**Product**
An electric, radio-controlled flybarless helicopter for aerobatics: 600 class, with a long boom and 690 mm main blades.

**Who needs it and why**
Club pilots who want a larger rotor's lift without buying and carrying a 700-class machine.

**Performance**
- Main rotor at 1,900 rpm, with torque peaks of 15 N m
- 44.4 V supply, 1,200 W average, 4 minutes of flight
- Collective pitch of at least 10° each way, for inverted flight
- Yaw control must remain when the motor stops in the air
- Motor stops if the radio signal is lost

**Size and mass**
- 3,450 g ready to fly, including whatever secures the blades for transport
- Balances within 10 mm of the main shaft, blades spread
- Packs into 1,550 × 300 × 520 mm, blades attached

**Use**
- Outdoors, 0 to 35 °C, on wet grass
- Survives a 5 g landing taken by the front or the rear of the landing gear alone

**Must fit**
- Main blade roots 14 mm thick with a 5 mm bolt; tail blade roots 5 mm thick with a 3 mm bolt
- Servos with a 40 × 20 mm case and holes at 48 × 10 mm
- Radio plugs on 2.54 mm pins
- ISO metric screws and catalogue bearings, so that pilots can repair it

**Volume and price**
- 1,500 a year
- About €1,200 retail with motor and electronics, without transmitter and charger
- Tooling written off over three years

**Our shop**
We are a model-aircraft maker with plastics, machining, woodwork, composites, painting and assembly under one roof. Regular suppliers do castings, pressings, sheet metal, extrusions, rubber, gears, heat treatment, plating and circuit boards.

## Design

**What the brief asks of the machine**

- The blade bolts sit 80 mm from the shaft, so the rotor is 2 × (80 + 690) = 1,540 mm across.
- 15 N m at 1,900 rpm is 15 × 199 = 2,985 W. The average is 1,200 / 44.4 = 27 A.
- Estimated at 267 g with its centre 0.38 m out, a blade pulls 0.267 × 199² × 0.38 = 4.0 kN.
- Four minutes at 1,200 W take 80 Wh.
- I size the landing at 3.96 kg, my mass estimate: 3.96 × 5 × 9.81 = 194 N, or 97 N a foot on one bow.

**From battery to rotor**

1. **One gear stage.** A 440 rpm/V motor and 12:106 teeth of module 1 give 8.83:1. Two stages would shrink the gear but add a shaft and its bearings. The peak needs 15 / 8.83 = 1.70 N m from the motor. At 0.0217 N m/A that is 78 A, and the tail's 0.6 × 42 / 9 = 2.8 N m makes it 93 A. An 80 A controller would be 13 A short, so motor and controller are 100 A types.
2. **Acetal gear, hardened steel pinion.** With the tail's share, the tangential force is 17.8 / 0.053 = 336 N. Over a 12 mm face, with a form factor of about 0.45, the root would see 62 MPa, close to acetal's limit. The face is therefore 15 mm wide, which brings it to 50 MPa, and the gear is a cheap, replaceable part. A bearing below the pinion stops the motor shaft from bending away.
3. **Clutch between gear and shaft.** The tail drive's front pulley is bolted to the shaft beyond the roller clutch. The rotor therefore keeps driving the tail when the motor stops.
4. **Belt to the tail.** A separate tail motor puts its mass at the far end of the boom and needs a second speed controller. A shaft in the boom needs two bevel pairs. A toothed belt needs two pulleys, two rollers and a quarter twist. 42:9 teeth turn the tail at 8,870 rpm.

**Holding 4 kN at the head**

5. **Through spindle.** One hardened 8 mm spindle joins both grips, so their pulls cancel in it. At its M5 threads 30.6 mm² remain: 131 MPa. The M5 end screws, with 14.2 mm², see 282 MPa. Thrust bearings let the loaded grips turn.
6. **Moulded grips.** Glass-filled nylon replaces two milled parts a kit. Bosses give the blade bolt 8.5 mm of bearing in each cheek: 4,000 / (2 × 8.5 × 5) = 47 MPa.
7. **Pressed blades.** Hand-laid carbon skins would be lighter, but their labour works against the price. I press phenolic skins round foam cores. A 4 × 3 mm steel wire loops round the bolt bush and runs along the nose as balance weight, spar and safety wire. If one leg carried everything, it would see 4,000 / 12 = 333 MPa. Untreated C45 yields near 340, so the wire is hardened and tempered after its eye is bent. It then yields near 490.

**Steering without a flybar**

8. **Three servos on the swashplate.** A single lift servo would need mixing levers. Twisting the blades to 12° takes about 0.71 N m each, from 0.9 × 10⁻⁴ kg m² × 199² × 0.20. Over the 33 mm pitch arms, shared by three servos with 15 mm horns, this is about 0.22 N m each, against 0.8 rated.
9. **Tail pitch.** A servo in the frame keeps its mass forward, and pulls a carbon rod and a bellcrank. It needs an estimated 0.46 N m and is rated at 0.7.

**A long tail that still balances**

10. **Boom length.** The tail shaft lies 945 mm back, which leaves about 34 mm between the two rotor tip circles, seen from above. A main blade that flexes down therefore misses the tail rotor.
11. **Thin boom.** Peak torque needs 15 / 0.945 = 15.9 N at the tail. At the frame's mouth this is 12.4 N m, or 54 MPa in a 25 mm aluminium tube with a 0.5 mm wall. A 1 mm wall would add 82 g and move the balance back by about 10 mm.
12. **Batteries in the nose.** Two 6-cell 2,200 mAh packs hold 97.7 Wh. Under the shaft they would leave the balance about 40 mm further back.
13. **Braces.** At 5 g, 0.2 kg at the tail pushes each 5 mm carbon brace with about 52 N. The tube buckles near 95 N.

**Frame, landing gear and canopy**

14. **Two moulded halves.** Flat plates would need separate bearing blocks and a boom clamp in every kit. Halves in PA6-GF30 mould these in, and 4,500 kits share the tooling. The overhung gear puts 357 × 100.5 / 59 = 608 N on the lower shaft bearing. Ribs 16 mm deep tie the bearing wells together and run on to the motor.
15. **Moulded bows on tube skids.** The rear bow is weakest at its brace holes: 97 N × 66 mm / 84 mm³ = 76 MPa, against roughly 110 for moist PA6-GF30. The mechanics lean 6° nose down, which lifts the tail by 99 mm.
16. **Vacuum-formed canopy.** Two 1.2 mm ABS halves are glued and taped. A hand-laid glass shell costs more labour.

**Wiring**

- The packs plug into one socket on each side of the frame. A bridge lead puts them in series.
- The controller supplies 5.6 V at 10 A. Four stalled servos take 8.5 A.
- A 350 mAh backup battery under the gear plugs into the receiver, and takes over when that supply fails. At the loads worked out above, the servos draw 3 × 2 × 0.22 / 1.5 + 2.5 × 0.46 / 1.2 = 1.8 A of its 3 A. The controller's supply keeps it charged, and its switch is reached through the gear's window.
- Clips hold the radio leads clear of the gear.
- There is no fuse. The controller cuts out on current, heat and low voltage.

**Making**

- Injection moulding: frame, bows, main grips, tail case, levers and tail blades in PA6-GF30; gear and pulleys in acetal; stabiliser box in ABS. Most drafts are 0.5 to 1°, and pivot bores are reamed.
- Turning and milling: aluminium plates, hubs and rings; brass bushes and sleeves; the steel tail hub.
- Hardened, ground bar: main shaft, spindle, tail shaft.
- Sawn stock: boom and cross blocks. Bent tube: skids.
- Routed phenolic sheet: fins.
- Bought: motor, servos, controller, radio, packs, backup battery, belt, bearings, ball links, carbon tube and rod.

**Assembly and service**

1. Lay tail servo, roller block, spacers and the finished mast in the left half.
2. Lay in the boom, thread the belt over the tail pulley, and close the tail case with the vertical fin on it.
3. Slide in the motor, then close the frame. Set the mesh in the frame's slots, and tension the belt by sliding the boom.
4. Fit receiver, controller, backup battery, landing gear, horizontal fin and braces.
5. Fit the tail linkage and rotor, then servos, swashplate and head.
6. Fit stabiliser, packs, canopy and blades.

The canopy slides off forward, and the blades fold on their bolts into a foam holder.

**Check against the brief**

- 690 mm blades: met.
- 44.4 V: met. That is the nominal voltage; freshly charged, the packs give 12 × 4.2 = 50.4 V, just too much for 50 V types. Motor and controller are therefore rated for twelve full cells.
- 4 minutes at 1,200 W: to be tested. It takes 82% of the packs' rated charge, and cold packs give less.
- 15 N m peak: not met yet, as the clutch is too small. With the tail's share it takes 93 A of the 100 A that motor and controller are rated for. That is above the plugs' 90 A and near the packs' 2.2 × 45 = 99 A, so both must be tested at it. At the average of 27 A, the plugs see only (27 / 90)² = 9% of their rated heat. The gear's root stays at 50 MPa, but its life is unproven. A run at full torque must prove it. The clutch is listed for 17.3 N m, just short of the 17.8 it carries, so the next size, with sleeve and hub to suit, must replace it.
- 1,900 rpm: to be tested. The motor leaves 44.4 − 1,900 × 8.83 / 440 = 6.3 V for losses, where 400 rpm/V would leave 2.4 V. At average load, pack and motor together must stay under 6.3 / 27 = 233 mΩ. At the peak they must stay under 6.3 / 93 = 68 mΩ, so some droop is still possible.
- Collective 10°: met, 12° at about 28° of servo travel.
- Yaw with the motor stopped: to be tested. The clutch's place keeps the tail turning. When the packs no longer feed servos, stabiliser and radio, the backup battery does. Its 3 A cover the steady loads, but servos that start together can briefly draw up to the 8.5 A that they take when stalled. A run on the backup battery alone, with quick moves of all four, must show that the radio stays on; if not, the backup needs a higher output.
- Motor stop on signal loss: to be tested. The manual has the pilot set the receiver's failsafe to motor off when he binds his transmitter, and try it with the blades off.
- 3,450 g: missed. I estimate 3,960 g without the holder, mostly because of the blades and the frame. These and other parts must lose 510 g plus the mass of the holder. That may take carbon skins: will the buyer pay for them, or accept the weight?
- Balance within 10 mm: estimated 7 mm behind the shaft; to be tested.
- Packed size: met, 1,406 × 268 × 463 mm with a tail blade pointing back.
- 5 g landing: not met yet. The bows' nominal stress is 76 MPa at most, but a usual notch factor of about 2 puts the edges of the brace holes near 150, above the material's 110. The rear bow must be made thicker there, then drop-tested.
- Outdoor use, 0 to 35 °C: to be tested. Bearing shields are the only seals, so the radio's circuit boards still need a waterproof coating.
- Blade roots, servos, radio plugs and bearings: met. The forks are 14.04 and 5.04 mm wide, with M5 and M3 bolts; the servo holes lie at 48 × 10 mm and the pins at 2.54 mm; all bearings are catalogue sizes.
- ISO metric screws: met. Servos and power sockets too are held by M3 screws, and the stabiliser box by M2 ones, in threads tapped in the plastic.
- Volume: not shown. The moulds suit it, but the press time for 3,000 main blades a year must be worked out.
- Price: not costed. That must be done before release, with the tooling spread over 4,500 kits. Moulded frame and grips, pressed blades and the formed canopy serve it.

Other weak spots: the boom may bend about 13 mm sideways at peak torque if the braces give no help. A tail peak of 0.6 N m, an estimate, pulls the narrow belt with 82 N. Handbooks allow an XL belt of this width only about 32 N in steady running, so a stronger belt and its pulleys must be chosen. Boom and belt need testing, as do the head and its thrust bearings, in an overspeed run.

The model below doesn't have the lighter parts, larger clutch, stronger belt drive, thicker rear bow or coated circuit boards yet. They, the tests, the costing and the buyer's answer hold up its release.

design.py (build123d, millimetres) builds the pieces and their assembly, and ends with product, the parts list, where each made piece names the folder of its shop programs. Its other words: bodies: what moves as one, the first standing still; joins: how the copies of a body hold; joints: a tree, each at 0 in the pose drawn; loops: pins that close a linkage; couples: gears, screws, belts and cables; cables: drawn only; order: each copy with the way it comes from, and how far; show: about six seconds of the product at work; yearly: how many are made in a year; spec: the ratings, loads, sizes and flows of such a product; drives: what moves each axis; balances: it walks, flies, swims or balances. Part 1 of 4:

FILE: design.py
"""Electric flybarless helicopter: a 600-class machine with a long boom and 690 mm blades, folded into their holder."""

import math
from functools import cache

from build123d import *


# The mechanics have their own frame: x forward, y left, z up the main shaft. It leans nose down on the skids.
TILT = 6
HEAD_Z, BOOM_Z = 380, 180
TAIL_X, MOTOR_X = -945, 59
DRAFT, CORE_DRAFT = 1, 0.55

COLLECTIVE = 1
FOLDS = (-94.5, 107)
TAIL_TURN, TAIL_PITCH = 33, 5
TAIL_FOLDS = (-20, 0)
FOLD_ENDS, TAIL_FOLD_ENDS = ((-108.5, 109), (-121.5, 107)), (-106.5, 111)  # where a root meets its fork, or the blades each other

# Every screw in metal goes in with thread-lock
# Standard parts: pitch; head diameter, head height, key; nut width, thread height, height
PITCH = {2: 0.4, 2.5: 0.45, 3: 0.5, 4: 0.7, 5: 0.8}
CAP_HEAD = {2: (3.8, 2, 1.5), 2.5: (4.5, 2.5, 2), 3: (5.5, 3, 2.5), 4: (7, 4, 3), 5: (8.5, 5, 4)}
LOCK_NUT = {3: (5.5, 2.4, 4), 5: (8, 4.7, 6.2)}
CLOSE_M3, CLEAR_M3, CLEAR_M4 = 3.1, 3.2, 4.3
PIN_PRESS, CUP_PRESS, PLASTIC_PRESS, KNURL_PRESS = 0.02, 0.03, 0.05, 0.08  # tight on the diameter: a pin, the clutch's cup, a trapped bearing in plastic, a knurl
SLIP, BOND, GLUE = 0.02, 0.03, 0.06  # play on the diameter: a push fit, a bearing set in retaining compound, an epoxy joint
LEAD_IN, SHIM_T = 0.4, 0.5

# Ball bearings: bore, outside, width
MAIN_BEARING = (10, 19, 5)  # 6800
SWASH_BEARING = (25, 37, 7)  # 6805
PINION_BEARING = (6, 13, 5)  # 686
GRIP_BEARING = (8, 16, 5)  # 688
GRIP_THRUST = (8, 16, 5)  # F8-16M
TAIL_BEARING = TAIL_GRIP_BEARING = (5, 10, 4)  # MR105
TAIL_THRUST = (5, 10, 4)  # F5-10M
SLIDER_BEARING = (7, 11, 3)  # MR117
ROLLER_BEARING = (3, 7, 3)  # 683

# Frame halves, drawn as seen from the right: (x, z, corner radius)
FRAME_IN, WALL = 20, 2.5
FRAME_OUT = FRAME_IN + WALL
SPLIT = 0.4  # each half stops this short of the middle, so that its screws can squeeze
FRAME_OUTLINE = [(-147, 207, 0), (-147, 150, 10), (-133, 106, 40), (-96, 76, 20), (-80, 70, 4), (-56, 72.5, 10), (-25, 77, 60),
                 (100, 77, 2), (104, 74.4, 2), (124, 76.5, 6), (146, 84, 20), (186, 84.5, 30), (228, 95, 3), (228, 128, 10), (150, 172, 30), (112, 172, 20), (96, 200, 10),
                 (75.5, 200, 3), (75.5, 191, 3), (42.5, 191, 3), (42.5, 268, 10), (-58, 268, 12), (-92, 240, 14), (-98, 207, 1.5)]
GEAR_WINDOW = [(-62, 169, 5), (-62, 105, 30), (42, 105, 5), (42, 146, 3), (56, 146, 3), (56, 169, 3), (37, 169, 3), (37, 187, 3), (13, 187, 2), (11, 192.5, 2),
               (-11, 192.5, 2), (-13, 187, 2), (-54, 187, 4), (-54, 169, 2)]  # a notch at the top gives way to the cross pin and its nut
REAR_WINDOW = [(-118, 139, 6), (-114, 108, 20), (-84, 86, 4), (-82, 139, 6)]
POST_WINDOW = [(-64, 101, 2), (-63, 85, 2), (-33, 88, 1.5)]
WINDOW_RIB = [(-69, 166, 1), (-69, 104, 30), (-30, 100, 1), (-30, 103, 1), (-66, 107, 27), (-66, 166, 1)]
POST_RIB = [(-78, 200, 1), (-78, 110, 60), (-72, 84, 1), (-69, 84.5, 1), (-75, 110, 57), (-75, 200, 1)]
REAR_RIB = [(-145, 149, 1), (-132, 107, 37), (-108, 87.5, 1), (-106.1, 89.8, 1), (-129.4, 108.7, 34), (-142.1, 149.9, 1)]
BEAM = [(-30, 86.5, 5), (128, 86.5, 5), (128, 104, 5), (-30, 104, 5)]
BEAM_HEIGHT, BEAM_DRAFT = 8, 15
NOSE_WINDOWS = [[(60, 108, 4), (92, 108, 4), (92, 143, 4), (60, 143, 4)], [(102, 108, 4), (133, 108, 4), (133, 143, 4), (102, 143, 4)],
                [(149, 106, 4), (219, 106, 4), (219, 123, 4), (149, 162, 4)]]
HORN_WINDOW = [(-76, 208, 5), (-24, 208, 5), (-24, 236, 5), (-76, 236, 5)]
SHELVES = {"controller": (12, 70, 86), "backup": (-26, 4, 86), "battery": (146, 225, 100), "receiver": (-113, -83, 101)}  # from x, to x, underside
SHELF_DRAFT = 0.6
MAIN_BEARINGS_Z = (198, 257)
SEAT_LIP_D = 16
SOCKET_X = (-163, -147, -100)  # mouth, rear edge of the frame, front wall
SOCKET_HALF, SOCKET_FLANGE = 27, 3
SOCKET_SCREWS = [(x, BOOM_Z + z) for x in (-137, -110) for z in (-19.7, 19.7)]
SPACERS = [(28, 262.5), (100, 182), (141, 122), (180, 90.5), (-121, 112), (-17, 197), (17, 197)]  # the last two hold the lower bearing's seat shut
SPACER_AF = 6
RIM, RIM_PLAY = 1.5, 0.1  # low rims inside the halves locate the spacers and blocks, and keep them from turning
LEDGES_X = [(40, 50), (72, 81)]  # the motor plate slides on these
MAST_RIB_X, MAST_RIB_T, RIB_DEPTH = 8.2, 2, 16  # inside each half, before and behind the mast
MOTOR_RIB = [(11, 201, 0), (22.5, 201, 3.5), (35, 188.5, 5.5), (51, 188.5, 0), (51, 191, 0), (36, 191, 3), (23.5, 203.5, 6), (11, 203.5, 0)]  # inside each half
MOTOR_ROOM = 42  # round the motor's foot, with room to set the mesh

# Cross blocks between the halves: they carry the bows, the belt rollers and the swash guide
BLOCK = (16, 2 * FRAME_IN, 8)
BLOCK_SIDE_HOLES, BLOCK_FACE_HOLES = 4.5, 12.5
BLOCK_TAP, BLOCK_BORE = 7, 12
ROLLER_X, ROLLER_BLOCK_Z = -67, 190
GUIDE_BLOCK = (-46, 255.5)

# Landing gear, in the frame of the floor: x of the top, its height, x of the foot
BOWS = {"rear": (-61, 78, -43), "front": (120, 63, 133)}
TRACK, BOW_FLAT = 97, 36
BOW_WALLS, BOW_WIDTHS = (6, 4), (18, 12)  # at the top, at the foot
SKID_D, SKID_WALL, SKID_Z = 8, 1, 6.5
SKID_START, SKID_STRAIGHT, SKID_BEND, SKID_RADIUS, SKID_NOSE = -69, 252, 30, 40, 20
FOOT_LENGTH, FOOT_SCREW_X, FOOT_PAD = 26, 9.5, 10
CHIN_FORK = (6, 3, (-9.5, -1), 22)  # on the front bow, for the canopy's chin: from the middle, width, heights, reach
CHIN_SLOT = [(10.5, -3.4), (23, -3.1), (23, -6.8), (10.5, -5)]
BRACE_Y = (31, 17.5)  # on the rear bow, on the fin clamp

SHAFT_D, SHAFT_BORE, SHAFT_Z = 10, 6, (141, 372)
SLIDE_D, SLIDE_Z = 9.95, 276  # from here up it is ground down, so that the swashplate's ball slides
GEAR_TEETH, PINION_TEETH, MODULE, SHIFT, BACKLASH = 106, 12, 1, 0.3, 0.07
GEAR_Z, GEAR_FACE, GEAR_WEB, GEAR_RIM_R = 159, 15, 3, 49
GEAR_SCREWS, GEAR_SCREW_R = 5, 17.5
HUB_D, HUB_Z, HUB_FLANGE = 25, (146, 172), (44, 4)
CLUTCH = (14, 20, 26)  # HFL1426 roller clutch
CROSS_PIN_Z, PULLEY_FLAT = 189, 9
PINION_Z = (151, 167, 173, 181)  # teeth, neck, hub, its top
PINION_NECK, PINION_HUB, MOTOR_FLAT = 10, 14, 0.5
MOTOR_Z, MOTOR_D, MOTOR_LENGTH, MOTOR_SHAFT = 188, 49, 54, 6
MOTOR_HOLES = 15  # M4 on 30 mm
PLATE_X, PLATE_T = (38, 82), 6
PLATE_SCREWS_X = (50, 68)
BRIDGE_Z, BRIDGE_T, BRIDGE_D, PILLAR_D = 150, 6, 19, 8  # the bridge under the pinion hangs on two pillars, on the motor's screws
COLLAR = (20, 3.5, 11.5)  # diameter, nose, height

# Tail belt, XL; its teeth are left off
BELT_PITCH, BELT_WIDTH, BELT_T = 5.08, 6.35, 1
FRONT_TEETH, TAIL_TEETH, PULLEY_FACE = 42, 9, 8
FRONT_R, TAIL_R = (round(n * BELT_PITCH / math.pi / 2 - 0.25, 2) for n in (FRONT_TEETH, TAIL_TEETH))
PULLEY_HUB = (21, 172.2, 194)
ROLLER_D, ROLLER_FLANGE = 10, 12.5

# Swashplate
SWASH_Z, SWASH_DROP = 300, 9.5  # pivot; the servo balls lie this far below it
SWASH_R, INNER_FLANGE_R = 32, 20
SWASH_RING_D, SWASH_ARM, SWASH_LIP = 42, 7, 1.5
SWASH_ARMS = (-60, 60, 180)
SWASH_BALL = (10, 22, 7, 18, 12)  # GEG10, for 18 degrees of tilt: bore, outside, width, ball, ball width
GUIDE_PIN = (3.5, 24.4)
GUIDE_ROLLER = (5, 5.4, 7.5, 0.8)  # waist, its length, flange, its thickness
GUIDE_T, GUIDE_TOP, GUIDE_SLOT_TOP = 3, 332, 322

# Ball links: ball, half length over its necks, length of the plastic end, thread in it
BALL_D, BALL_HALF, LINK_END, LINK_THREAD = 4.8, 3.6, 16, 9.5
PITCH_BALL_D = 6  # on M3 screws: each of these links carries a whole blade's pitch load
INNER_R = INNER_FLANGE_R + BALL_HALF
PITCH_ROD, SERVO_ROD, STUB_ROD = 65, 55, 16

# Swash driver
DRIVER_Z, DRIVER_T = 340, 8
DRIVER_PIVOT, DRIVER_ARM, LEVER_T, LUG_T = 12.5, 22, 4, 6
DRIVER_KEY = (3, 2)  # two teeth in a slot in the head's foot set the phase: width, height
PIVOT_HUB, PIVOT_PLAY = (6, 10, 12), 0.04  # reamed bore, outside, length
PIVOT_BUSH = (CLOSE_M3, PIVOT_HUB[0] - PIVOT_PLAY, PIVOT_HUB[2] + 0.1, 8, 1.5)  # bore, outside, length, flange, its thickness

# Head
HEAD_HALF, HEAD_D, STEM, STEM_LENGTH, HEAD_TOP = 17, 22, 18, 30, 13
HEAD_BOLT_Z = 358
DAMPER, DAMPER_SEAT, DAMPER_PROUD = (8, 3), (13.4, 5.4), 0.5  # two O-rings a side, which stand out of their seat
DAMPER_WASHER_D = 12.5  # it bears on the rubber only
BUTTON = (28, 4)
GRIP_D, GRIP_WIDTH, GRIP_HALF = 24, 24, 12
GRIP_X = (18.5, 36, 41.5, 54, 80)  # inner bearing, thrust bearing, outer bearing, root of the fork, blade bolt
SPINDLE_D, SPINDLE_HALF = 8, GRIP_X[2] + GRIP_BEARING[2]  # its screws seat on its ends, and only the dampers load the stack
PITCH_ARM, ARM_T, ARM_BOSS, ARM_TAP = 33, 5.5, 7.5, 10
ROOT_T, BLADE_BOLT = 14, 5  # the standard 700-class root

# Blades: span, leading edge, trailing edge, thickness, how square the section is. They are lofted run by run.
BLADE = [[(-18, -2, 6, 14.2, 1), (-15.5, -8.5, 12, 14.3, 1), (-9, -14, 17, 14.4, 1), (0, -16, 18.5, 14.4, 1)],
         [(0, -16, 18.5, 14.4, 1), (26, -16, 21.5, 14, 0.9), (52, -16, 25, 12, 0.55), (78, -16, 28.5, 10.2, 0.2), (104, -16, 32, 9.2, 0.05)],
         [(104, -16, 32, 9.2, 0.05), (116, -16, 44, 9, 0)],
         [(116, -16, 44, 9, 0), (620, -16, 44, 9, 0)],
         [(620, -16, 44, 9, 0), (640, -14, 44, 8.6, 0), (659, -6.5, 44, 7.3, 0), (675, 6, 44, 5.4, 0), (686, 22, 44, 3.3, 0), (690, 36, 44, 1.9, 0)]]
BLADE_CORE = [(14, -8.5, 17.5, 11.3), (26, -8.5, 18.5, 11.3), (52, -8.5, 20.5, 8.9), (66, -8.5, 19.5, 7.6), (80, -8.5, 19, 6.6), (104, -8.5, 18.5, 6.3), (117, -8.5, 26.5, 6.3),
              (620, -8.5, 26.5, 6.3), (639, -6, 17, 6.1)]
CORE_SECTION = [(0, 0.38), (0.12, 0.46), (0.28, 0.5), (0.5, 0.48), (0.75, 0.385), (1, 0.25)]  # shares of its width and thickness
EDGE_CORE, EDGE_CORE_X = [(26.5, -1.45), (36, -0.3), (36, 0.3), (26.5, 1.45)], (118, 645)  # a wedge behind the core
BLADE_WEIGHT = (4, 3, 585, 45)  # flat steel wire: width, thickness, its run along the nose, its leg behind the eye
WEIGHT_JOG, WEIGHT_BEND = 8, 20  # from the eye to the nose: angle, radius
BLADE_BUSH_D = 8
TAIL_BLADE = [[(-6.5, -1.5, 1.5, 5.1, 1), (-5.5, -3.6, 3.6, 5.2, 1), (-3.2, -5.7, 5.7, 5.2, 1), (0, -6.5, 6.5, 5.2, 1)],
              [(0, -6.5, 6.5, 5.2, 1), (8, -7, 6.8, 5.1, 1), (16, -11.5, 7, 4.4, 0.4), (24, -17, 7, 3.7, 0.1), (32, -19, 7, 3.4, 0)],
              [(32, -19, 7, 3.4, 0), (98, -17, 7, 2.8, 0)],
              [(98, -17, 7, 2.8, 0), (105, -16.8, -9, 1.4, 0)]]
TAIL_ROOT_T = 5

# Servos: standard 40 x 20 case with holes at 48 x 10, low profile
SERVO_BODY, SERVO_DEPTH, SERVO_TOP, SERVO_TAB, SERVO_EAR = (-10, 30, 20), 22, 8.5, 2.5, 7
SERVO_HOLES = [(x, y) for x in (-14, 34) for y in (-5, 5)]
HORN_R, HORN_Z, HORN_BOSS = 15, (14.5, 17.5), 3
FRONT_SERVO, REAR_SERVO, TAIL_SERVO = (20, 220), (-47, 219), (-116, 131)
TAIL_SERVO_Y = 14  # its tabs lie in a well, so that it goes in from outside
SERVO_BOSS = 4.5

# Boom and tail. Lengths along the tail shaft run outward, to the right.
BOOM_D, BOOM_WALL, BOOM_X = 25, 0.5, (-102, -926)
BOOM_KEY_D, BOOM_KEYS_X, BOOM_SLIDE = 4, (-132, -877), 8  # pegs on the left square the tail; the front one runs in a slot, to tension the belt
CLAMP_X, CLAMP_WIDTH, CLAMP_BOSS = -640, 12, 15.1
GUIDE_X, GUIDE_WIDTH = -482, 8
BRACE_D, BRACE_WALL, PUSHROD_D = 5, 1, 4
BRACE_EYE, BRACE_SOCKET = (9, 4), (8, 10, 26)  # socket: outside, from, to
ROD_END = (6, 24, 10)  # diameter, length, depth of the glued socket
CASE_LENGTH, CASE_HALF = (19, 79), 16  # from the tail shaft
CASE_SCREWS = [(x, z) for x in (40, 63) for z in (-17.5, 17.5)]
CASE_CHEEK = [(21, 12, 0), (-21, 8, 5), (-21, -8, 5), (21, -12, 0)]
CASE_SPACER_X, CASE_BEARING = -16, 11.5
TAIL_SHAFT = (5, -16, 68)
TAIL_HUB_W, TAIL_HUB_D, TAIL_FLAT = 62, 11, 0.4
TAIL_GRIP_D, TAIL_GRIP_FLAT, TAIL_FLOAT = 14, 6.5, 0.1
TAIL_GRIP_X = (6.5, 12, 16.5, 26, 36)  # inner bearing, thrust bearing, outer bearing, root of the fork, blade bolt
TAIL_ARM, TAIL_ARM_T, TAIL_LINK, TAIL_LINK_T, PLATE_ARM, PITCH_PLATE_T = 14, 5, 17, 3, 13, 4.5
PLATE_BOSS, PLATE_SEAT, RING_RIB = 7, 6.5, 4
LINK_EYE = 4
LINK_BUSH = (2.1, LINK_EYE - PIVOT_PLAY, TAIL_LINK_T + 0.4, 5.5, 0.6)
SLEEVE_LENGTH, STUD_Z = 25, -10.5  # a long sleeve, pushed close to the shaft, doesn't cock
CRANK_ARMS, CRANK_Z, CRANK_BOSS, RING_LEAN = (24, 23), -18.5, 3, 3
VERTICAL_FIN_T, HORIZONTAL_FIN_T = 2.5, 2
VERTICAL_FIN = [(-9, 56, 1.5), (2, 49, 0), (10, 24, 10), (8, -26, 30), (-7, -95, 200), (-32, -159, 2), (-14, -159, 20), (14, -131, 120),
                (46, -86, 150), (76, -24, 60), (82, 2, 8), (62, 28, 90), (38, 50, 70), (14, 59, 30)]
VERTICAL_FIN_WINDOWS = [[(3, 48, 1.5), (19, 23, 3), (56, 23, 1.5), (34, 42, 50)], [(16, -26, 3), (3, -92, 2.5), (30, -92, 2.5), (66, -26, 2.5)],
                        [(0, -103, 2.5), (-19, -151, 1.5), (6, -126, 60), (23, -103, 2)]]
HORIZONTAL_FIN = [(-18, 0, 60), (-26, 94, 2), (-10, 94, 14), (14, 62, 90), (36, 0, 60)]  # one half, from the clamp
HORIZONTAL_FIN_WINDOWS = [[(-11, 23, 2), (18, 23, 2), (13, 42, 2), (-12, 42, 2)], [(-13, 53, 2), (9, 53, 2), (-16, 89, 1.5)]]

# Canopy: x, bottom, top, half width, height of the widest line, fullness above and below it, swell of the chin strake, hollow under the mast's hump
CANOPY = [(-153, 197, 224, 19, 212, 2.2, 2, 0, 0), (-138, 168, 244, 35, 215, 2.4, 2, 0, 0), (-112, 134, 268, 50, 219, 2.5, 2, 0, 0), (-78, 102, 291, 61, 221, 2.6, 2.1, 0, 0.01),
          (-40, 82, 305, 66, 220, 2.6, 2.3, 0, 0.05), (0, 74, 311, 67, 215, 2.5, 2.7, 0, 0.1), (40, 71, 305, 65, 206, 2.3, 2.9, 0.1, 0.12), (80, 71, 287, 62, 195, 2.2, 3, 0.16, 0.02),
          (120, 71, 279, 58, 186, 2.2, 2.9, 0.2, 0), (160, 72, 268, 52, 174, 2.2, 2.7, 0.22, 0), (200, 75, 252, 45, 162, 2.2, 2.45, 0.1, 0), (240, 84, 230, 37, 150, 2.1, 2.25, 0, 0),
          (276, 95, 203, 28, 141, 2.1, 2.1, 0, 0), (303, 105, 178, 19.5, 137, 2.1, 2, 0, 0), (321, 115, 157, 11.5, 134, 2, 2, 0, 0), (331, 127, 141, 3.5, 134, 2, 2, 0, 0)]
CANOPY_WALL, CANOPY_DRAFT, CANOPY_SEAM = 1.2, 4, 0.16
SEAM_TAPE = (0.4, (150, 138), 322)  # inside the nose: thickness, from x above and below, to x
STRAKE, HOLLOW = (101, 6.5, 11), (277, 15, 14)  # height, how far it blends upward and downward
CANOPY_REAR_CUT = [(-170, 290, 0), (-170, 50, 0), (124, 50, 0), (124, 80, 5.5), (101, 100, 3), (115, 117, 5.5), (108, 133, 20), (70, 157, 100), (10, 180, 200), (-50, 194, 200),
                   (-118, 198, 60), (-152, 219, 4), (-126, 251, 100), (-98, 276, 5.5), (-98, 290, 0)]
CANOPY_MAST_CUT = [(-65, 330, 0), (-65, 294, 5.5), (-10, 293, 100), (26, 294, 16), (43, 303, 5.5), (43, 330, 0)]
CANOPY_VENT_CUT = [(113, 300, 0), (113, 279, 3), (88, 263, 5.2), (143, 271, 5.2), (143, 300, 0)]
POST = (GUIDE_BLOCK[0], GUIDE_BLOCK[1] + BLOCK_SIDE_HOLES)
GROMMET = (3.6, 8, 11, 4.5)  # bore, groove, outside, thickness

# Blade holder, across the boom: (y, z above the boom)
HOLDER_X, HOLDER_T, HOLDER_LEAN = -402, 20, 6.5
HOLDER = [(-19, 222, 4), (-104, 222, 4), (-104, 180, 30), (-33, -23, 8), (20, -23, 6), (20, 24, 10), (-19, 170, 30)]
HOLDER_SLOTS = [(-95, 208.5), (-95, 194.5)]  # closed end, height
HOLDER_SLOT, HOLDER_MOUTH = 8, 21

PACK, PACK_X = (105, 35, 46), 213  # one on the other, far enough forward to balance the boom
STRAPS_X, STRAP = (169, 208, 238), (15, 1.2)
CONTROLLER, CONTROLLER_X = (58, 32, 22), 41
BACKUP, BACKUP_X = (38, 28, 15), -11
POWER_X, POWER_Z, POWER_PLUG, POWER_PINS = 122, 157, (21, 10), 5.5  # XT90, one in each side of the frame
POWER_BACK, POWER_FLANGE, POWER_SCREWS, PLUG_END = 14, 2.5, 15.5, 16
RECEIVER, RECEIVER_X = (26, 22, 11), -98
SATELLITE, SATELLITE_X, SATELLITE_PAD = (16, 16, 6), -138, 15.2
AERIALS = [[(-7, -5, 4), (-15, -21, 15), (-25, -55, 23), (-18, -103, 23)], [(-7, 5, 4), (-19, 19, 2), (-23, 39, -7), (-8, 55, -11)]]
TAPE_T = 2
CLIPS = [(-28, -1, 243, 0), (-28, 1, 243, 0), (-35, 1, 193.5, 0), (31, 1, 193.5, 0), (80, 1, 160, 90)]  # cable clips: x, side, z, turn
BOARD, BOARD_T, BOARD_CORNER, BOARD_Z = (37, 25), 1.6, 1.5, 4.5
BOARD_HOLES, BOARD_HOLE_D = [(-15, 9), (4.5, -9)], 2.4
HEADER_X, HEADER_PITCH, CHANNELS = 13, 2.54, 8
BOX, BOX_WALL, BOX_X = (42, 30, 13), 1.5, -122


# ---------------------------------------------------------------- sketches and features

def sin(angle):
    return math.sin(math.radians(angle))


def cos(angle):
    return math.cos(math.radians(angle))


def polar(r, angle, z=0):
    return Vector(r * cos(angle), r * sin(angle), z)


def upward(wire):
    face = Face(wire)
    return face if face.normal_at().Z > 0 else -face


def outline(points):
    """A face through corners (x, y) or (x, y, radius)."""
    corners = []
    for before, p, after in zip([points[-1], *points], points, [*points[1:], points[0]]):
        v, radius = Vector(*p[:2]), p[2] if len(p) > 2 else 0
        a, b = (Vector(*before[:2]) - v).normalized(), (Vector(*after[:2]) - v).normalized()
        half = a.get_angle(b) / 2
        reach = radius * cos(half) / sin(half) if radius else 0
        corners.append((v + a * reach, v + (a + b).normalized() * (radius / sin(half) - radius) if radius else None, v + b * reach))
    edges = []
    for (start, middle, end), following in zip(corners, [*corners[1:], corners[0]]):
        if middle is not None:
            edges.append(Edge.make_three_point_arc(start, middle, end))
        if (following[0] - end).length > 1e-6:
            edges.append(Edge.make_line(end, following[0]))
    return upward(Wire(edges))


def oblong(x0, x1, y0, y1, radius=0):
    return outline([(x0, y0, radius), (x1, y0, radius), (x1, y1, radius), (x0, y1, radius)])


def disc(d, x=0, y=0):
    return Pos(x, y) * Face(Wire.make_circle(d / 2))


def hexagon(width):
    return outline([tuple(polar(width / 2 / cos(30), 60 * k))[:2] for k in range(6)])


def lever(a, da, b, db):
    """Two round ends joined by their tangents."""
    a, b = Vector(*a), Vector(*b)
    way = math.degrees(math.atan2((b - a).Y, (b - a).X))
    spread = math.degrees(math.acos((da - db) / 2 / (b - a).length))
    p = [a + polar(da / 2, way + t) for t in (spread, 180, -spread)] + [b + polar(db / 2, way + t) for t in (-spread, 0, spread)]
    return upward(Wire([Edge.make_three_point_arc(*p[:3]), Edge.make_line(p[2], p[3]), Edge.make_three_point_arc(*p[3:]), Edge.make_line(p[5], p[0])]))


def boss(face, start, end, draft=0, plane=Plane.XY, mode=Mode.ADD):
    """Extrudes a face, or a list of them, between two heights; with draft it narrows toward the end."""
    solids = [extrude(f, abs(end - start), dir=(0, 0, 1), taper=draft, mode=Mode.PRIVATE) for f in (face if isinstance(face, list) else [face])]
    add([plane * Pos(0, 0, start) * (s if end > start else s.mirror(Plane.XY)) for s in solids], mode=mode)


def pocket(face, start, end, draft=0, plane=Plane.XY):
    boss(face, start, end, draft, plane, Mode.SUBTRACT)


def cored(face, narrow, wide, plane=Plane.XY):
    """A hole on a core pin: the face is its narrow end."""
    pocket(face, narrow, wide, -CORE_DRAFT, plane)


def slab(face, half, draft=DRAFT, plane=Plane.XY):
    """A moulded plate, drafted both ways from its middle."""
    boss(face, 0, half, draft, plane)
    boss(face, 0, -half, draft, plane)


def turned(profile, plane=Plane.XY, mode=Mode.ADD):
    """Revolves (radius, height) corners about the plane's normal."""
    add(plane * revolve(Plane.XZ * outline(profile), Axis.Z, mode=Mode.PRIVATE), mode=mode)


def ring(bore, outside, start, end, plane=Plane.XY, mode=Mode.ADD):
    turned([(bore / 2, start), (outside / 2, start), (outside / 2, end), (bore / 2, end)], plane, mode)


def hole(at, way, d, depth, point=False):
    turned([(0, -0.01), (d / 2, -0.01), (d / 2, depth), (0, depth + (0.3 * d if point else 0))], Plane(at, z_dir=way), Mode.SUBTRACT)


def lead_in(at, way, d, size=LEAD_IN):
    """A 45 degree chamfer at the mouth of a bore."""
    turned([(0, -0.01), (d / 2 + size + 0.01, -0.01), (d / 2 - 0.2, size + 0.2), (0, size + 0.2)], Plane(at, z_dir=way), Mode.SUBTRACT)


def tap_drill(d):
    return round(d - PITCH[d], 2)


def tapped(at, way, d, depth):
    """A blind thread, drilled three pitches deeper."""
    hole(at, way, tap_drill(d), depth + 3 * PITCH[d], point=True)
    hole(at, way, d, depth)


def gear_outline(teeth, shift, first=0):
    pitch_r = MODULE * teeth / 2
    base_r, tip_r, root_r = pitch_r * cos(20), pitch_r + MODULE * (1 + shift), pitch_r - MODULE * (1.25 - shift)
    involute = lambda r: math.tan(a := math.acos(min(base_r / r, 1))) - a
    half = lambda r: math.degrees((MODULE * (math.pi / 2 + 2 * shift * math.tan(math.radians(20))) - BACKLASH) / 2 / pitch_r + involute(pitch_r) - involute(r))
    low_r = max(base_r, root_r)
    radii, step, edges = (low_r, (low_r + tip_r) / 2, tip_r), 360 / teeth, []
    for middle in (first + k * step for k in range(teeth)):
        rise, fall = ([polar(r, middle + way * half(r)) for r in radii[::-way]] for way in (-1, 1))
        foot, heel, toe = polar(root_r, middle - half(low_r)), polar(root_r, middle + half(low_r)), polar(root_r, middle + step - half(low_r))
        edges += [Edge.make_three_point_arc(*rise), Edge.make_line(rise[2], fall[0]), Edge.make_three_point_arc(*fall), Edge.make_line(heel, toe)]
        if low_r > root_r:
            edges += [Edge.make_line(foot, rise[0]), Edge.make_line(fall[2], heel)]
    return upward(Wire(edges))


def pulley_outline(teeth, radius):
    """XL grooves: 1.4 deep, 1.4 wide at the bottom, 2.7 at the top."""
    step, top, bottom, edges = 360 / teeth, math.degrees(1.35 / radius), math.degrees(0.7 / (radius - 1.4)), []
    for a in (k * step for k in range(teeth)):
        groove = [polar(radius, a - top), polar(radius - 1.4, a - bottom), polar(radius - 1.4, a + bottom), polar(radius, a + top)]
        edges += [Edge.make_line(p, q) for p, q in zip(groove, groove[1:])]
        edges.append(Edge.make_three_point_arc(groove[3], polar(radius, a + step / 2), polar(radius, a + step - top)))
    return upward(Wire(edges))


def aerofoil(x, front, back, thickness, square):
    """A symmetric section across the span, from NACA 00xx (square 0) to a rounded bar (square 1), with a 0.8 land at the trailing edge."""
    upper = []
    for k in range(1, 15):
        s = (1 - cos(180 * k / 14)) / 2
        naca = 10 * (0.2969 * math.sqrt(s) - 0.126 * s - 0.3516 * s ** 2 + 0.2843 * s ** 3 - 0.1036 * s ** 4)
        bar = (1 - abs(2 * s - 1) ** 4) ** 0.36
        upper.append((front + (back - front) * s, 0.4 * s + (thickness / 2 - 0.15) * (naca + (bar - naca) * square) * (k < 14)))
    points = [*((x, y, z) for y, z in upper[::-1]), (x, front, 0), *((x, y, -z) for y, z in upper)]
    return Wire([Edge.make_spline(points, parameters=list(range(len(points)))), Edge.make_line(points[-1], points[0])])


def wing(runs, root, way=1):
    """Lofts a blade, and flattens its root. way -1 has the leading edge toward +y."""
    for run in runs:
        add(Solid.make_loft([aerofoil(x, *(a, b)[::way], t, square) for x, a, b, t, square in run]))
    for side in (1, -1):
        pocket(oblong(-30, 60, -30, 30), side * root / 2, side * root)


def placed(at, z, x=None):
    return Plane(at, x_dir=x, z_dir=z).location


def along(at, toward, normal):
    """At a point, with x toward another and z as near the normal as it can be."""
    x = (Vector(toward) - Vector(at)).normalized()
    return placed(at, Vector(normal) - x * x.dot(Vector(normal)), x)


def point(place, *local):
    return (place * Pos(*local)).position


def normal(place):
    return Plane(place).z_dir


X, Y, Z = Vector(1, 0, 0), Vector(0, 1, 0), Vector(0, 0, 1)
ABOUT_X = Plane.YZ


# ---------------------------------------------------------------- places, in the frame of the mechanics

STANCE = Rot(0, TILT, 0)
FLOOR = STANCE.inverse()
SIDES = (-1, 1)  # right, left
SIDE_VIEW = Plane.XZ.location  # x forward, y up, z to the right
BOW_AT = [FLOOR * Pos(x, 0, top) for x, top, _ in BOWS.values()]
BLOCK_AT = [*(bow * Pos(0, 0, BLOCK[2] / 2) for bow in BOW_AT), Pos(ROLLER_X, 0, ROLLER_BLOCK_Z), placed((GUIDE_BLOCK[0], 0, GUIDE_BLOCK[1]), X, -Z)]
BLOCK_SCREWS = [(p.X, p.Z) for block in BLOCK_AT for way in (1, -1) for p in [point(block, way * BLOCK_SIDE_HOLES, 0, 0)]]
PLATE_SCREWS = [(x, MOTOR_Z - PLATE_T / 2) for x in PLATE_SCREWS_X]
FRAME_SCREWS = [*BLOCK_SCREWS[:6], *PLATE_SCREWS, *SPACERS, BLOCK_SCREWS[6]]
GUIDE_FACE = GUIDE_BLOCK[0] - BLOCK[2] / 2
GUIDE_ROLLER_AT = placed((GUIDE_FACE - GUIDE_T / 2, 0, SWASH_Z - SWASH_DROP), -X)

SERVO_AT = [*(placed((FRONT_SERVO[0], side * FRAME_OUT, FRONT_SERVO[1]), Y * side, Z) for side in SIDES),
            placed((REAR_SERVO[0], FRAME_OUT + SERVO_TAB, REAR_SERVO[1]), -Y, -X), placed((TAIL_SERVO[0], TAIL_SERVO_Y, TAIL_SERVO[1]), -Y, X)]
HORN_AT = [placed(servo.position, normal(servo), way) for servo, way in zip(SERVO_AT, (-X, -X, X, Z))]
HORN_BALLS = [horn * Pos(HORN_R, 0, HORN_Z[1] + BALL_HALF) for horn in HORN_AT]
SWASH_BALLS = [placed(polar(SWASH_R, a, SWASH_Z - SWASH_DROP), polar(1, a)) for a in SWASH_ARMS]
PITCH_BALLS = [placed(polar(INNER_R, a, SWASH_Z), polar(1, a)) for a in (180, 0)]
DRIVER_BALLS = [placed(polar(INNER_R, a, SWASH_Z), polar(1, a)) for a in (-90, 90)]
ARM_OF_HEAD = [Pos(0, 0, HEAD_Z) * Rot(0, 0, a) for a in (-90, 90)]
GRIP_AT = [arm * Rot(-COLLECTIVE, 0, 0) for arm in ARM_OF_HEAD]
GRIP_BALLS = [grip * placed((0, -PITCH_ARM, 0), -X) for grip in GRIP_AT]
BLADE_AT = [grip * Pos(GRIP_X[4], 0, 0) * Rot(0, 0, fold) for grip, fold in zip(GRIP_AT, FOLDS)]
DRIVER_AT = [Pos(0, 0, DRIVER_Z) * Rot(0, 0, a) * SIDE_VIEW for a in (-90, 90)]  # x outward, y up
ELBOW = DRIVER_PIVOT + DRIVER_ARM
YOKE_FOOT = SWASH_Z + LINK_END + 1 - DRIVER_Z

TAIL = Pos(TAIL_X, 0, BOOM_Z) * SIDE_VIEW
TAIL_ROTOR = TAIL * Rot(0, 0, TAIL_TURN)
ARM_OF_TAIL = [TAIL_ROTOR * Rot(0, 0, a) * Pos(0, 0, TAIL_HUB_W) for a in (0, 180)]
TAIL_GRIP_AT = [arm * Rot(-TAIL_PITCH, 0, 0) for arm in ARM_OF_TAIL]
TAIL_BLADE_AT = [grip * Pos(TAIL_GRIP_X[4], 0, 0) * Rot(0, 0, fold) for grip, fold in zip(TAIL_GRIP_AT, TAIL_FOLDS)]
PLATE_W = TAIL_HUB_W - TAIL_ARM * sin(TAIL_PITCH) - math.sqrt(TAIL_LINK ** 2 - (TAIL_ARM * cos(TAIL_PITCH) - PLATE_ARM) ** 2)
RING_HALF = SLIDER_BEARING[2] + RING_RIB / 2
RING_W = PLATE_W - PITCH_PLATE_T / 2 - PLATE_BOSS - RING_HALF
TAIL_GRIP_START = TAIL_GRIP_X[0] + 0.2
PLATE_LUG = TAIL_GRIP_START - TAIL_LINK_T - 0.4
GRIP_PINS = [grip * placed((TAIL_GRIP_START, TAIL_ARM, 0), -X) for grip in TAIL_GRIP_AT]
PLATE_PINS = [arm * placed((PLATE_LUG, PLATE_ARM, PLATE_W - TAIL_HUB_W), X) for arm in ARM_OF_TAIL]
TAIL_LINK_AT = [along(point(a, 0, 0, 0.2 + TAIL_LINK_T / 2), point(b, 0, 0, 0.2 + TAIL_LINK_T / 2), normal(a)) for a, b in zip(PLATE_PINS, GRIP_PINS)]
RING_AT = TAIL * Pos(0, 0, RING_W) * Rot(0, 0, -RING_LEAN)  # the ring swings to either side as its ball follows the crank
CRANK_X = round(CRANK_ARMS[0] + STUD_Z * math.tan(math.radians(RING_LEAN)), 3)
CRANK_AT = Pos(TAIL_X + CRANK_X, -RING_W, BOOM_Z + CRANK_Z)
CRANK_BALL = CRANK_AT * placed((0, CRANK_ARMS[1], -LEVER_T / 2 - CRANK_BOSS - BALL_HALF), -Z)
CRANK_LUG = CRANK_Z - LEVER_T / 2 + (PIVOT_HUB[2] + PIVOT_BUSH[2]) / 2

# Each link runs from its first ball to its second: three from the servos and the pushrod; two from the grips
LINKS, PITCH_LINKS = [*zip(HORN_BALLS, SWASH_BALLS), (HORN_BALLS[3], CRANK_BALL)], [*zip(GRIP_BALLS, PITCH_BALLS)]
LINK_END_AT, PITCH_END_AT = ([along(a.position, b.position, normal(a)) for pair in links for a, b in (pair, pair[::-1])] for links in (LINKS, PITCH_LINKS))
LINK_END_AT += [along(ball.position, ball.position + Z, normal(ball)) for ball in DRIVER_BALLS]
BALL_AT, PITCH_BALL_AT = [*(ball for pair in LINKS for ball in pair), *DRIVER_BALLS], [ball for pair in PITCH_LINKS for ball in pair]
LINK_SPAN, PITCH_SPAN = ([(a.position - b.position).length for a, b in links] for links in (LINKS, PITCH_LINKS))
PUSHROD_AT = LINK_END_AT[6:8]
PUSHROD_START = LINK_END + 1 + ROD_END[1] - ROD_END[2]
PUSHROD_LENGTH = round(LINK_SPAN[3] - 2 * PUSHROD_START - 1)
GUIDE_EYE = point(PUSHROD_AT[0], PUSHROD_AT[0].position.X - GUIDE_X, 0, 0) - Vector(GUIDE_X, 0, BOOM_Z)
GUIDE_REACH = round(math.hypot(GUIDE_EYE.Y, GUIDE_EYE.Z))

BRACE_FRONT = [BOW_AT[0] * Pos(0, side * BRACE_Y[0], BRACE_EYE[1] / 2) for side in SIDES]
BRACE_REAR = [Pos(CLAMP_X, side * BRACE_Y[1], BOOM_Z - CLAMP_BOSS - BRACE_EYE[1] / 2) for side in SIDES]
BRACE_END_AT = [along(a.position, b.position, normal(a)) for a, b in (*zip(BRACE_FRONT, BRACE_REAR), *zip(BRACE_REAR, BRACE_FRONT))]
BRACE_SPAN = BRACE_REAR[0].position - BRACE_FRONT[0].position
BRACE_SLOPES = [BRACE_SPAN.get_angle(normal(BRACE_FRONT[0])) - 90, 90 - BRACE_SPAN.get_angle(Z)]
BRACE_LENGTH = round(BRACE_SPAN.length - 2 * BRACE_SOCKET[1] - 1)

SHELF_TOP = {name: z + WALL + 0.2 for name, (_, _, z) in SHELVES.items()}
SATELLITE_AT = placed((SATELLITE_X, -SATELLITE_PAD, BOOM_Z), -Y, X)
BOX_AT = Pos(BOX_X, 0, BOOM_Z + SOCKET_HALF + TAPE_T)
HEADER_AT = BOX_AT * Pos(HEADER_X, 0, BOARD_Z + BOARD_T)
PLUG_AT = [HEADER_AT * Pos(0, HEADER_PITCH * (k - (CHANNELS - 1) / 2), 2.5) for k in range(CHANNELS)]
POWER_AT = [placed((POWER_X, side * FRAME_OUT, POWER_Z), Y * side, X * -side) for side in SIDES]  # back to back and end for end, so that plus faces minus
PACK_AT = [Pos(PACK_X, 0, SHELF_TOP["battery"] + k * PACK[2]) for k in range(2)]


# ---------------------------------------------------------------- frame and landing gear

def servo_seat(servo):
    """The cut-out and the screw places of a servo, as seen from the side."""
    corners = [point(servo, x, y, 0) for x in (SERVO_BODY[0] - 0.3, SERVO_BODY[1] + 0.3) for y in (-SERVO_BODY[2] / 2 - 0.3, SERVO_BODY[2] / 2 + 0.3)]
    xs, zs = [p.X for p in corners], [p.Z for p in corners]
    return oblong(min(xs), max(xs), min(zs), max(zs), 0.5), [(p.X, p.Z) for x, y in SERVO_HOLES for p in [point(servo, x, y, 0)]]


def socket_seat():
    """The same for a battery socket."""
    x, z = (size / 2 + 0.2 for size in POWER_PLUG)
    return Pos(POWER_X, POWER_Z) * oblong(-x, x, -z, z, 0.5), [(POWER_X + way * POWER_SCREWS, POWER_Z) for way in SIDES]


def block_rim(block):
    """Its place, outside and inside. It is open toward the block's working face."""
    x, z, along_x = BLOCK[0] / 2 + RIM_PLAY, BLOCK[2] / 2 + RIM_PLAY, Plane(block).x_dir
    return Pos(block.position.X, block.position.Z) * Rot(0, 0, math.degrees(math.atan2(along_x.Z, along_x.X))), oblong(-x - RIM, x + RIM, 1 - z, z + RIM), oblong(-x, x, -z, z)


def boom_peg(x, y):
    boss(disc(BOOM_KEY_D - 0.1, x, y), BOOM_D / 2 + 0.5, BOOM_D / 2 - 2, DRAFT)


WELL_FLOOR = TAIL_SERVO_Y - SERVO_TAB


def servo_well(margin):
    """Round the tail servo's tabs."""
    (x, z), (rear, front, width) = TAIL_SERVO, SERVO_BODY
    return oblong(x + rear - SERVO_EAR - margin, x + front + SERVO_EAR + margin, z - width / 2 - margin, z + width / 2 + margin, 1 + margin)


def frame_half(servos, windows, well=False):
    """One side plate, lying with its outer face up, with the wells for the bearings and the boom."""
    mouth, edge, front = SOCKET_X
    boom_axis, tube_d = Plane((0, BOOM_Z, 0), z_dir=X), BOOM_D + 2 * WALL
    with BuildPart() as frame:
        boss(outline(FRAME_OUTLINE), FRAME_IN, FRAME_OUT)
        pocket([outline(window) for window in (GEAR_WINDOW, POST_WINDOW, *NOSE_WINDOWS, *windows)], FRAME_IN - 1, FRAME_OUT + 1)
        boss([outline(rib) for rib in (WINDOW_RIB, POST_RIB, REAR_RIB)], FRAME_OUT, FRAME_OUT + 5, 3)

        # The hollow beam along the bottom
        boss(outline(BEAM), FRAME_OUT, FRAME_OUT + BEAM_HEIGHT, BEAM_DRAFT)
        pocket(oblong(BEAM[0][0] + 2.2, BEAM[1][0] - 2.2, BEAM[0][1] + 2.4, BEAM[2][1] - 2.2, 3.5), FRAME_IN, FRAME_IN + BEAM_HEIGHT, BEAM_DRAFT - 3)
        boss([oblong(x0, x1, z, z + WALL + 0.2) for x0, x1, z in SHELVES.values()], FRAME_IN, SPLIT, SHELF_DRAFT)

        # Wells with half a seat for each main bearing
        seat_r = MAIN_BEARING[1] / 2
        for z in MAIN_BEARINGS_Z:
            axis, top = Plane((0, z, 0), z_dir=Y), MAIN_BEARING[2]
            boss(oblong(-seat_r - WALL - 0.3, seat_r + WALL + 0.3, z - WALL - 0.3, z + top + WALL + 0.3, 1.5), FRAME_IN, 0, DRAFT)
            pocket(oblong(-seat_r - 0.3, seat_r + 0.3, z - 0.3, z + top + 0.3, 1), FRAME_OUT, seat_r - 1.5, DRAFT)
            add(Plane((0, z - 1, 0), z_dir=Y) * Solid.make_cylinder(seat_r + WALL - 0.2, top + 2) & Solid.make_box(20, 20, 20, Plane((-10, z - 5, 1))))
            ring(0, SEAT_LIP_D, -WALL - 1, top + WALL + 1, axis, Mode.SUBTRACT)
            ring(0, 2 * seat_r, 0, top, axis, Mode.SUBTRACT)

        # Ribs from well to well, and on to the motor plate: they carry the gear's tooth force
        lower, upper = MAIN_BEARINGS_Z
        mast_rib = oblong(-MAST_RIB_T / 2, MAST_RIB_T / 2, lower + MAIN_BEARING[2] + 1, upper - 1)
        with BuildPart():
            boss([outline(MOTOR_RIB), *(Pos(way * MAST_RIB_X, 0) * mast_rib for way in SIDES)], FRAME_IN, FRAME_IN - RIB_DEPTH, SHELF_DRAFT)
            ring(0, MOTOR_ROOM, 0, MOTOR_LENGTH, Plane((MOTOR_X, MOTOR_Z, 0), z_dir=Y), Mode.SUBTRACT)

        # Well with half the boom socket, 25 mm
        boss(oblong(edge, front, BOOM_Z - SOCKET_HALF, BOOM_Z + SOCKET_HALF), FRAME_IN, SPLIT, SHELF_DRAFT)
        pocket(oblong(edge - 5, front - WALL, BOOM_Z - SOCKET_HALF + WALL, BOOM_Z + SOCKET_HALF - WALL, 2), FRAME_OUT, SPLIT + SOCKET_FLANGE, SHELF_DRAFT)
        ring(0, tube_d, mouth, front - 1, boom_axis)
        boss(oblong(-125, -122, BOOM_Z - SOCKET_HALF + 1.2, BOOM_Z + SOCKET_HALF - 1.2), SPLIT + 1, FRAME_OUT - 0.5, DRAFT)
        ring(0, BOOM_D, mouth - 1, front + 1, boom_axis, Mode.SUBTRACT)
        pocket(oblong(mouth - 1, front + 1, BOOM_Z - 20, BOOM_Z + 20), -20, SPLIT)

        # Rims for the spacers and blocks, ledges for the motor plate
        rims = [*((Pos(*at), hexagon(SPACER_AF + 2 * (RIM + RIM_PLAY)), hexagon(SPACER_AF + 2 * RIM_PLAY)) for at in SPACERS), *(block_rim(block) for block in BLOCK_AT)]
        boss([*(at * (outside - inside).face() for at, outside, inside in rims), *(oblong(*xs, MOTOR_Z - PLATE_T - WALL, MOTOR_Z - PLATE_T) for xs in LEDGES_X)], FRAME_IN, FRAME_IN - RIM)

        if well:
            boss(servo_well(3), FRAME_IN, WELL_FLOOR - WALL, SHELF_DRAFT)
            pocket(servo_well(0.8), FRAME_OUT + 6, WELL_FLOOR, SHELF_DRAFT)
        for (cutout, screws), inside in (*((servo_seat(servo), inside) for servo, inside in servos), (socket_seat(), FRAME_IN)):
            boss([disc(6.4, *at) for at in screws], inside, inside - SERVO_BOSS, DRAFT)
            pocket([cutout, *(disc(3, *at) for at in screws)], inside - SERVO_BOSS - 0.5, FRAME_OUT + 1)  # tapped M3
        slots = [lever((x - 0.6, z), CLEAR_M3, (x + 0.6, z), CLEAR_M3) for x, z in PLATE_SCREWS]  # to set the mesh
        pocket([*slots, *(disc(CLEAR_M3, *at) for at in (*BLOCK_SCREWS, *SPACERS, *SOCKET_SCREWS))], 0, FRAME_OUT + 1)
    return frame.part


def make_right_frame():
    with BuildPart() as frame:
        add(frame_half([(SERVO_AT[0], FRAME_IN)], [REAR_WINDOW, HORN_WINDOW]))
        boss(oblong(SATELLITE_X - SATELLITE[0] / 2, SATELLITE_X + SATELLITE[0] / 2, BOOM_Z - 5, BOOM_Z + 5, 1), BOOM_D / 2 + 0.5, SATELLITE_PAD)
        hole((TAIL_SERVO[0], TAIL_SERVO[1] + HORN_R, FRAME_OUT), -Z, 6, WALL + 0.1)  # for the key at the pushrod's ball
    return frame.part


def make_left_frame():
    half = frame_half([(SERVO_AT[1], FRAME_IN), (SERVO_AT[2], FRAME_IN), (SERVO_AT[3], WELL_FLOOR - WALL)], [], well=True)
    with BuildPart() as frame:
        add(half)
        boom_peg(BOOM_KEYS_X[0], BOOM_Z)
        mirror(about=Plane.XY, mode=Mode.REPLACE)
    return frame.part


def make_spacer():
    with BuildPart() as spacer:
        boss(hexagon(SPACER_AF), -FRAME_IN, FRAME_IN)
        for way in SIDES:
            tapped((0, 0, way * FRAME_IN), Z * -way, 3, BLOCK_TAP)
    return spacer.part


BLOCK_TAPS = [((x * BLOCK_SIDE_HOLES, side * FRAME_IN, 0), (0, -side, 0)) for x in SIDES for side in SIDES]


def make_cross_block():
    with BuildPart() as block:
        Box(*BLOCK)
        Hole(BLOCK_BORE / 2)
        for at, way in BLOCK_TAPS:
            tapped(at, way, 3, BLOCK_TAP)
        with Locations(*((0, side * BLOCK_FACE_HOLES) for side in SIDES)):
            Hole(3 / 2)
    return block.part


PLATE_TAPS = [((x - MOTOR_X, side * FRAME_IN, -PLATE_T / 2), (0, -side, 0)) for x in PLATE_SCREWS_X for side in SIDES]
PLATE_BORE = 16
MOTOR_SCREW_AT = [(0, side * MOTOR_HOLES) for side in SIDES]


def make_motor_plate():
    with BuildPart() as plate:
        boss(oblong(PLATE_X[0] - MOTOR_X, PLATE_X[1] - MOTOR_X, -FRAME_IN, FRAME_IN, 4), -PLATE_T, 0)
        Hole(PLATE_BORE / 2)
        with Locations(*MOTOR_SCREW_AT):
            Hole(CLEAR_M4 / 2)
        for at, way in PLATE_TAPS:
            tapped(at, way, 3, BLOCK_TAP)
    return plate.part


PILLAR = (CLEAR_M4, PILLAR_D, MOTOR_Z - PLATE_T - BRIDGE_Z)


def make_motor_pillar():
    bore, outside, length = PILLAR
    with BuildPart() as pillar:
        ring(bore, outside, 0, length)
    return pillar.part


BRIDGE_LIP_D = PINION_BEARING[1] - 1.4


def make_pinion_bridge():
    """It carries the bearing for the end of the motor's shaft."""
    with BuildPart() as bridge:
        boss([lever((0, 0), BRIDGE_D, at, PILLAR_D) for at in MOTOR_SCREW_AT], -BRIDGE_T, 0)
        hole((0, 0, 0), -Z, PINION_BEARING[1] + BOND, PINION_BEARING[2])
        lead_in((0, 0, 0), -Z, PINION_BEARING[1])
        Hole(BRIDGE_LIP_D / 2)
        with Locations(*MOTOR_SCREW_AT):
            Hole(CLEAR_M4 / 2)
    return bridge.part


def bow_lean(name):
    """How far the bow runs forward for each millimetre that it drops."""
    x, top, foot = BOWS[name]
    return (foot - x) / (top - SKID_Z)

def bow_moulding(name):
    """An arch with a foot for the skid at each end; its top is the origin."""
    drop, lean = BOWS[name][1] - SKID_Z, bow_lean(name)

    def arch(way, draft):
        def at(y, z):
            return (-lean * z + way * (BOW_WIDTHS[0] + (BOW_WIDTHS[0] - BOW_WIDTHS[1]) * z / drop) / 2, y, z)

        def leg(side, top, foot):
            wide, high = TRACK + BOW_WALLS[1] / 2 - BOW_FLAT - foot, drop - top
            return [at(side * (BOW_FLAT + wide * sin(t)), -drop + high * cos(t)) for t in range(0, 91, 10)]

        outer, inner = (draft, draft), [wall - draft for wall in BOW_WALLS]
        legs = [leg(1, *outer), leg(1, *inner)[::-1], leg(-1, *inner), leg(-1, *outer)[::-1]]
        return Wire([edge for a, b in zip(legs, [*legs[1:], legs[0]]) for edge in (Edge.make_spline(a), Edge.make_line(a[-1], b[0]))])

    with BuildPart() as part:
        add(Solid.make_loft([arch(-1, 0.1), arch(0, 0), arch(1, 0.1)], ruled=True))
        if name == "front":
            y, width, heights, reach = CHIN_FORK
            forks = [oblong(side * y - width / 2, side * y + width / 2, *heights) for side in SIDES]
            for end in (-4, reach):
                boss(forks, -lean * heights[0], end, CORE_DRAFT, ABOUT_X)
            pocket(outline(CHIN_SLOT), -y - width, y + width, plane=Plane.XZ)
        for side in SIDES:
            foot, half = Plane((lean * drop, side * TRACK, -drop), z_dir=X), FOOT_LENGTH / 2
            turned([(0, -half), (SKID_Z - 0.6, -half), (SKID_Z, 0), (SKID_Z - 0.6, half), (0, half)], foot)
            boss(oblong(-2.5, 2.5, 2, FOOT_PAD, 1), -2.6, half, CORE_DRAFT, Plane(foot.origin, x_dir=Y, z_dir=X))
            for way in SIDES:
                cored(disc(SKID_D + 0.05), 0, way * (half + 1), foot)
    return part.part


def bow(name, extra_holes=()):
    moulding, drop = bow_moulding(name), BOWS[name][1] - SKID_Z
    with BuildPart() as part:
        add(moulding)
        for side in SIDES:
            hole((bow_lean(name) * drop + FOOT_SCREW_X, side * TRACK, FOOT_PAD - drop), -Z, 3, FOOT_PAD)  # tapped M3, for the set screw
            for y in (BLOCK_FACE_HOLES, *extra_holes):
                hole((0, side * y, 0), -Z, CLEAR_M3, BOW_WALLS[0] + 1)
    return part.part


def make_rear_bow():
    return bow("rear", BRACE_Y[:1])


def make_front_bow():
    return bow("front")


SKID_TIP = Pos(SKID_STRAIGHT, 0, SKID_RADIUS) * Rot(0, -SKID_BEND, 0) * Pos(SKID_NOSE, 0, -SKID_RADIUS)


def make_skid():
    with BuildPart() as skid:
        with BuildLine(Plane.XZ):
            straight = Line((0, 0), (SKID_STRAIGHT, 0))
            bend = JernArc(straight @ 1, straight % 1, SKID_RADIUS, SKID_BEND)
            Line(bend @ 1, bend @ 1 + (bend % 1) * SKID_NOSE)
        with BuildSketch(Plane.YZ):
            Circle(SKID_D / 2)
            Circle(SKID_D / 2 - SKID_WALL, mode=Mode.SUBTRACT)
        sweep()
    return skid.part


def make_skid_cap():
    plug_r = (SKID_D - GLUE) / 2 - SKID_WALL
    with BuildPart() as cap:
        turned([(0, 3), (SKID_D / 2, 3, 2.5), (SKID_D / 2, 0), (plug_r, 0), (plug_r, -2.6), (plug_r - 0.5, -5), (1.8, -5), (1.6, 1), (0, 1)])
    return cap.part


# ---------------------------------------------------------------- main drive

def shaft_profile(d, start, end, edge=0.4):
    return [(0, start), (d / 2 - edge, start), (d / 2, start + edge), (d / 2, end - edge), (d / 2 - edge, end), (0, end)]


def make_main_shaft():
    with BuildPart() as shaft:
        turned(shaft_profile(SHAFT_D, *SHAFT_Z))
        hole((0, 0, SHAFT_Z[0]), Z, SHAFT_BORE, SHAFT_Z[1])
        ring(SLIDE_D, SHAFT_D + 1, SLIDE_Z, SHAFT_Z[1], mode=Mode.SUBTRACT)
        for z in (CROSS_PIN_Z, HEAD_BOLT_Z):
            hole((0, -SHAFT_D, z), Y, CLOSE_M3, 2 * SHAFT_D)
    return shaft.part


COLLAR_PROFILE = [(SHAFT_D / 2 + 0.01, 0), (6.4, 0), (6.4, COLLAR[1]), (COLLAR[0] / 2 - 0.4, COLLAR[1]), (COLLAR[0] / 2, COLLAR[1] + 0.4),
                  (COLLAR[0] / 2, COLLAR[2] - 0.4), (COLLAR[0] / 2 - 0.4, COLLAR[2]), (SHAFT_D / 2 + 0.01, COLLAR[2])]
COLLAR_SCREW_Z = (COLLAR[1] + COLLAR[2]) / 2


def make_collar():
    with BuildPart() as collar:
        turned(COLLAR_PROFILE)
        lead_in((0, 0, 0), Z, SHAFT_D)
        hole((COLLAR[0] / 2, 0, COLLAR_SCREW_Z), -X, 4, COLLAR[0] / 2)  # tapped M4
    return collar.part


CLIP_Z, CLIP_GROOVE = HUB_Z[0] - SHIM_T - 1.45, (12, 1.35)  # DIN 6799 12
SLEEVE_Z = (SHAFT_Z[0], MAIN_BEARINGS_Z[0])


def make_clutch_sleeve():
    r, (bottom, top) = CLUTCH[0] / 2, SLEEVE_Z
    with BuildPart() as sleeve:
        turned([(SHAFT_D / 2 + 0.01, bottom), (r - 0.5, bottom), (r, bottom + 0.5), (r, top - 1.5), (r - 0.7, top), (SHAFT_D / 2 + 0.01, top)])
        lead_in((0, 0, top), -Z, SHAFT_D)
        ring(CLIP_GROOVE[0], 2 * r + 1, CLIP_Z, CLIP_Z + CLIP_GROOVE[1], mode=Mode.SUBTRACT)
        hole((0, -2 * r, CROSS_PIN_Z), Y, CLOSE_M3, 4 * r)
    return sleeve.part


HUB_FLANGE_Z = GEAR_Z + GEAR_WEB / 2
GEAR_SCREW_AT = [polar(GEAR_SCREW_R, 360 * k / GEAR_SCREWS) for k in range(GEAR_SCREWS)]
GEAR_HUB_PROFILE = [((CLUTCH[1] - CUP_PRESS) / 2, HUB_Z[0]), (HUB_D / 2 - 0.5, HUB_Z[0]), ((HUB_D - 2 * SLIP) / 2, HUB_Z[0] + 0.5), ((HUB_D - 2 * SLIP) / 2, HUB_FLANGE_Z), (HUB_FLANGE[0] / 2, HUB_FLANGE_Z),
                    (HUB_FLANGE[0] / 2, HUB_FLANGE_Z + HUB_FLANGE[1]), (HUB_D / 2, HUB_FLANGE_Z + HUB_FLANGE[1]), (HUB_D / 2, HUB_Z[1] - 0.5), (HUB_D / 2 - 0.5, HUB_Z[1]), ((CLUTCH[1] - CUP_PRESS) / 2, HUB_Z[1])]


def make_gear_hub():
    with BuildPart() as hub:
        turned(GEAR_HUB_PROFILE)
        lead_in((0, 0, HUB_Z[1]), -Z, CLUTCH[1])
        for at in GEAR_SCREW_AT:
            hole(at + Z * HUB_FLANGE_Z, Z, 3, HUB_FLANGE[1] + 1)  # tapped M3
    return hub.part


def make_main_gear():
    with BuildPart() as gear:
        boss(gear_outline(GEAR_TEETH, -SHIFT, 180 / GEAR_TEETH), -GEAR_FACE / 2, GEAR_FACE / 2)
        for way in SIDES:
            pocket(disc(2 * GEAR_RIM_R), way * GEAR_FACE / 2, way * GEAR_WEB / 2, 3)
        Hole(HUB_D / 2)
        with PolarLocations(GEAR_SCREW_R, GEAR_SCREWS):
            Hole(CLEAR_M3 / 2)
        pocket([Rot(0, 0, 180 * k / GEAR_SCREWS) * lever((29, 0), 10, (37, 0), 16) for k in range(2 * GEAR_SCREWS)], -GEAR_WEB, GEAR_WEB)
    return gear.part


PULLEY_FLANGE = 1.5
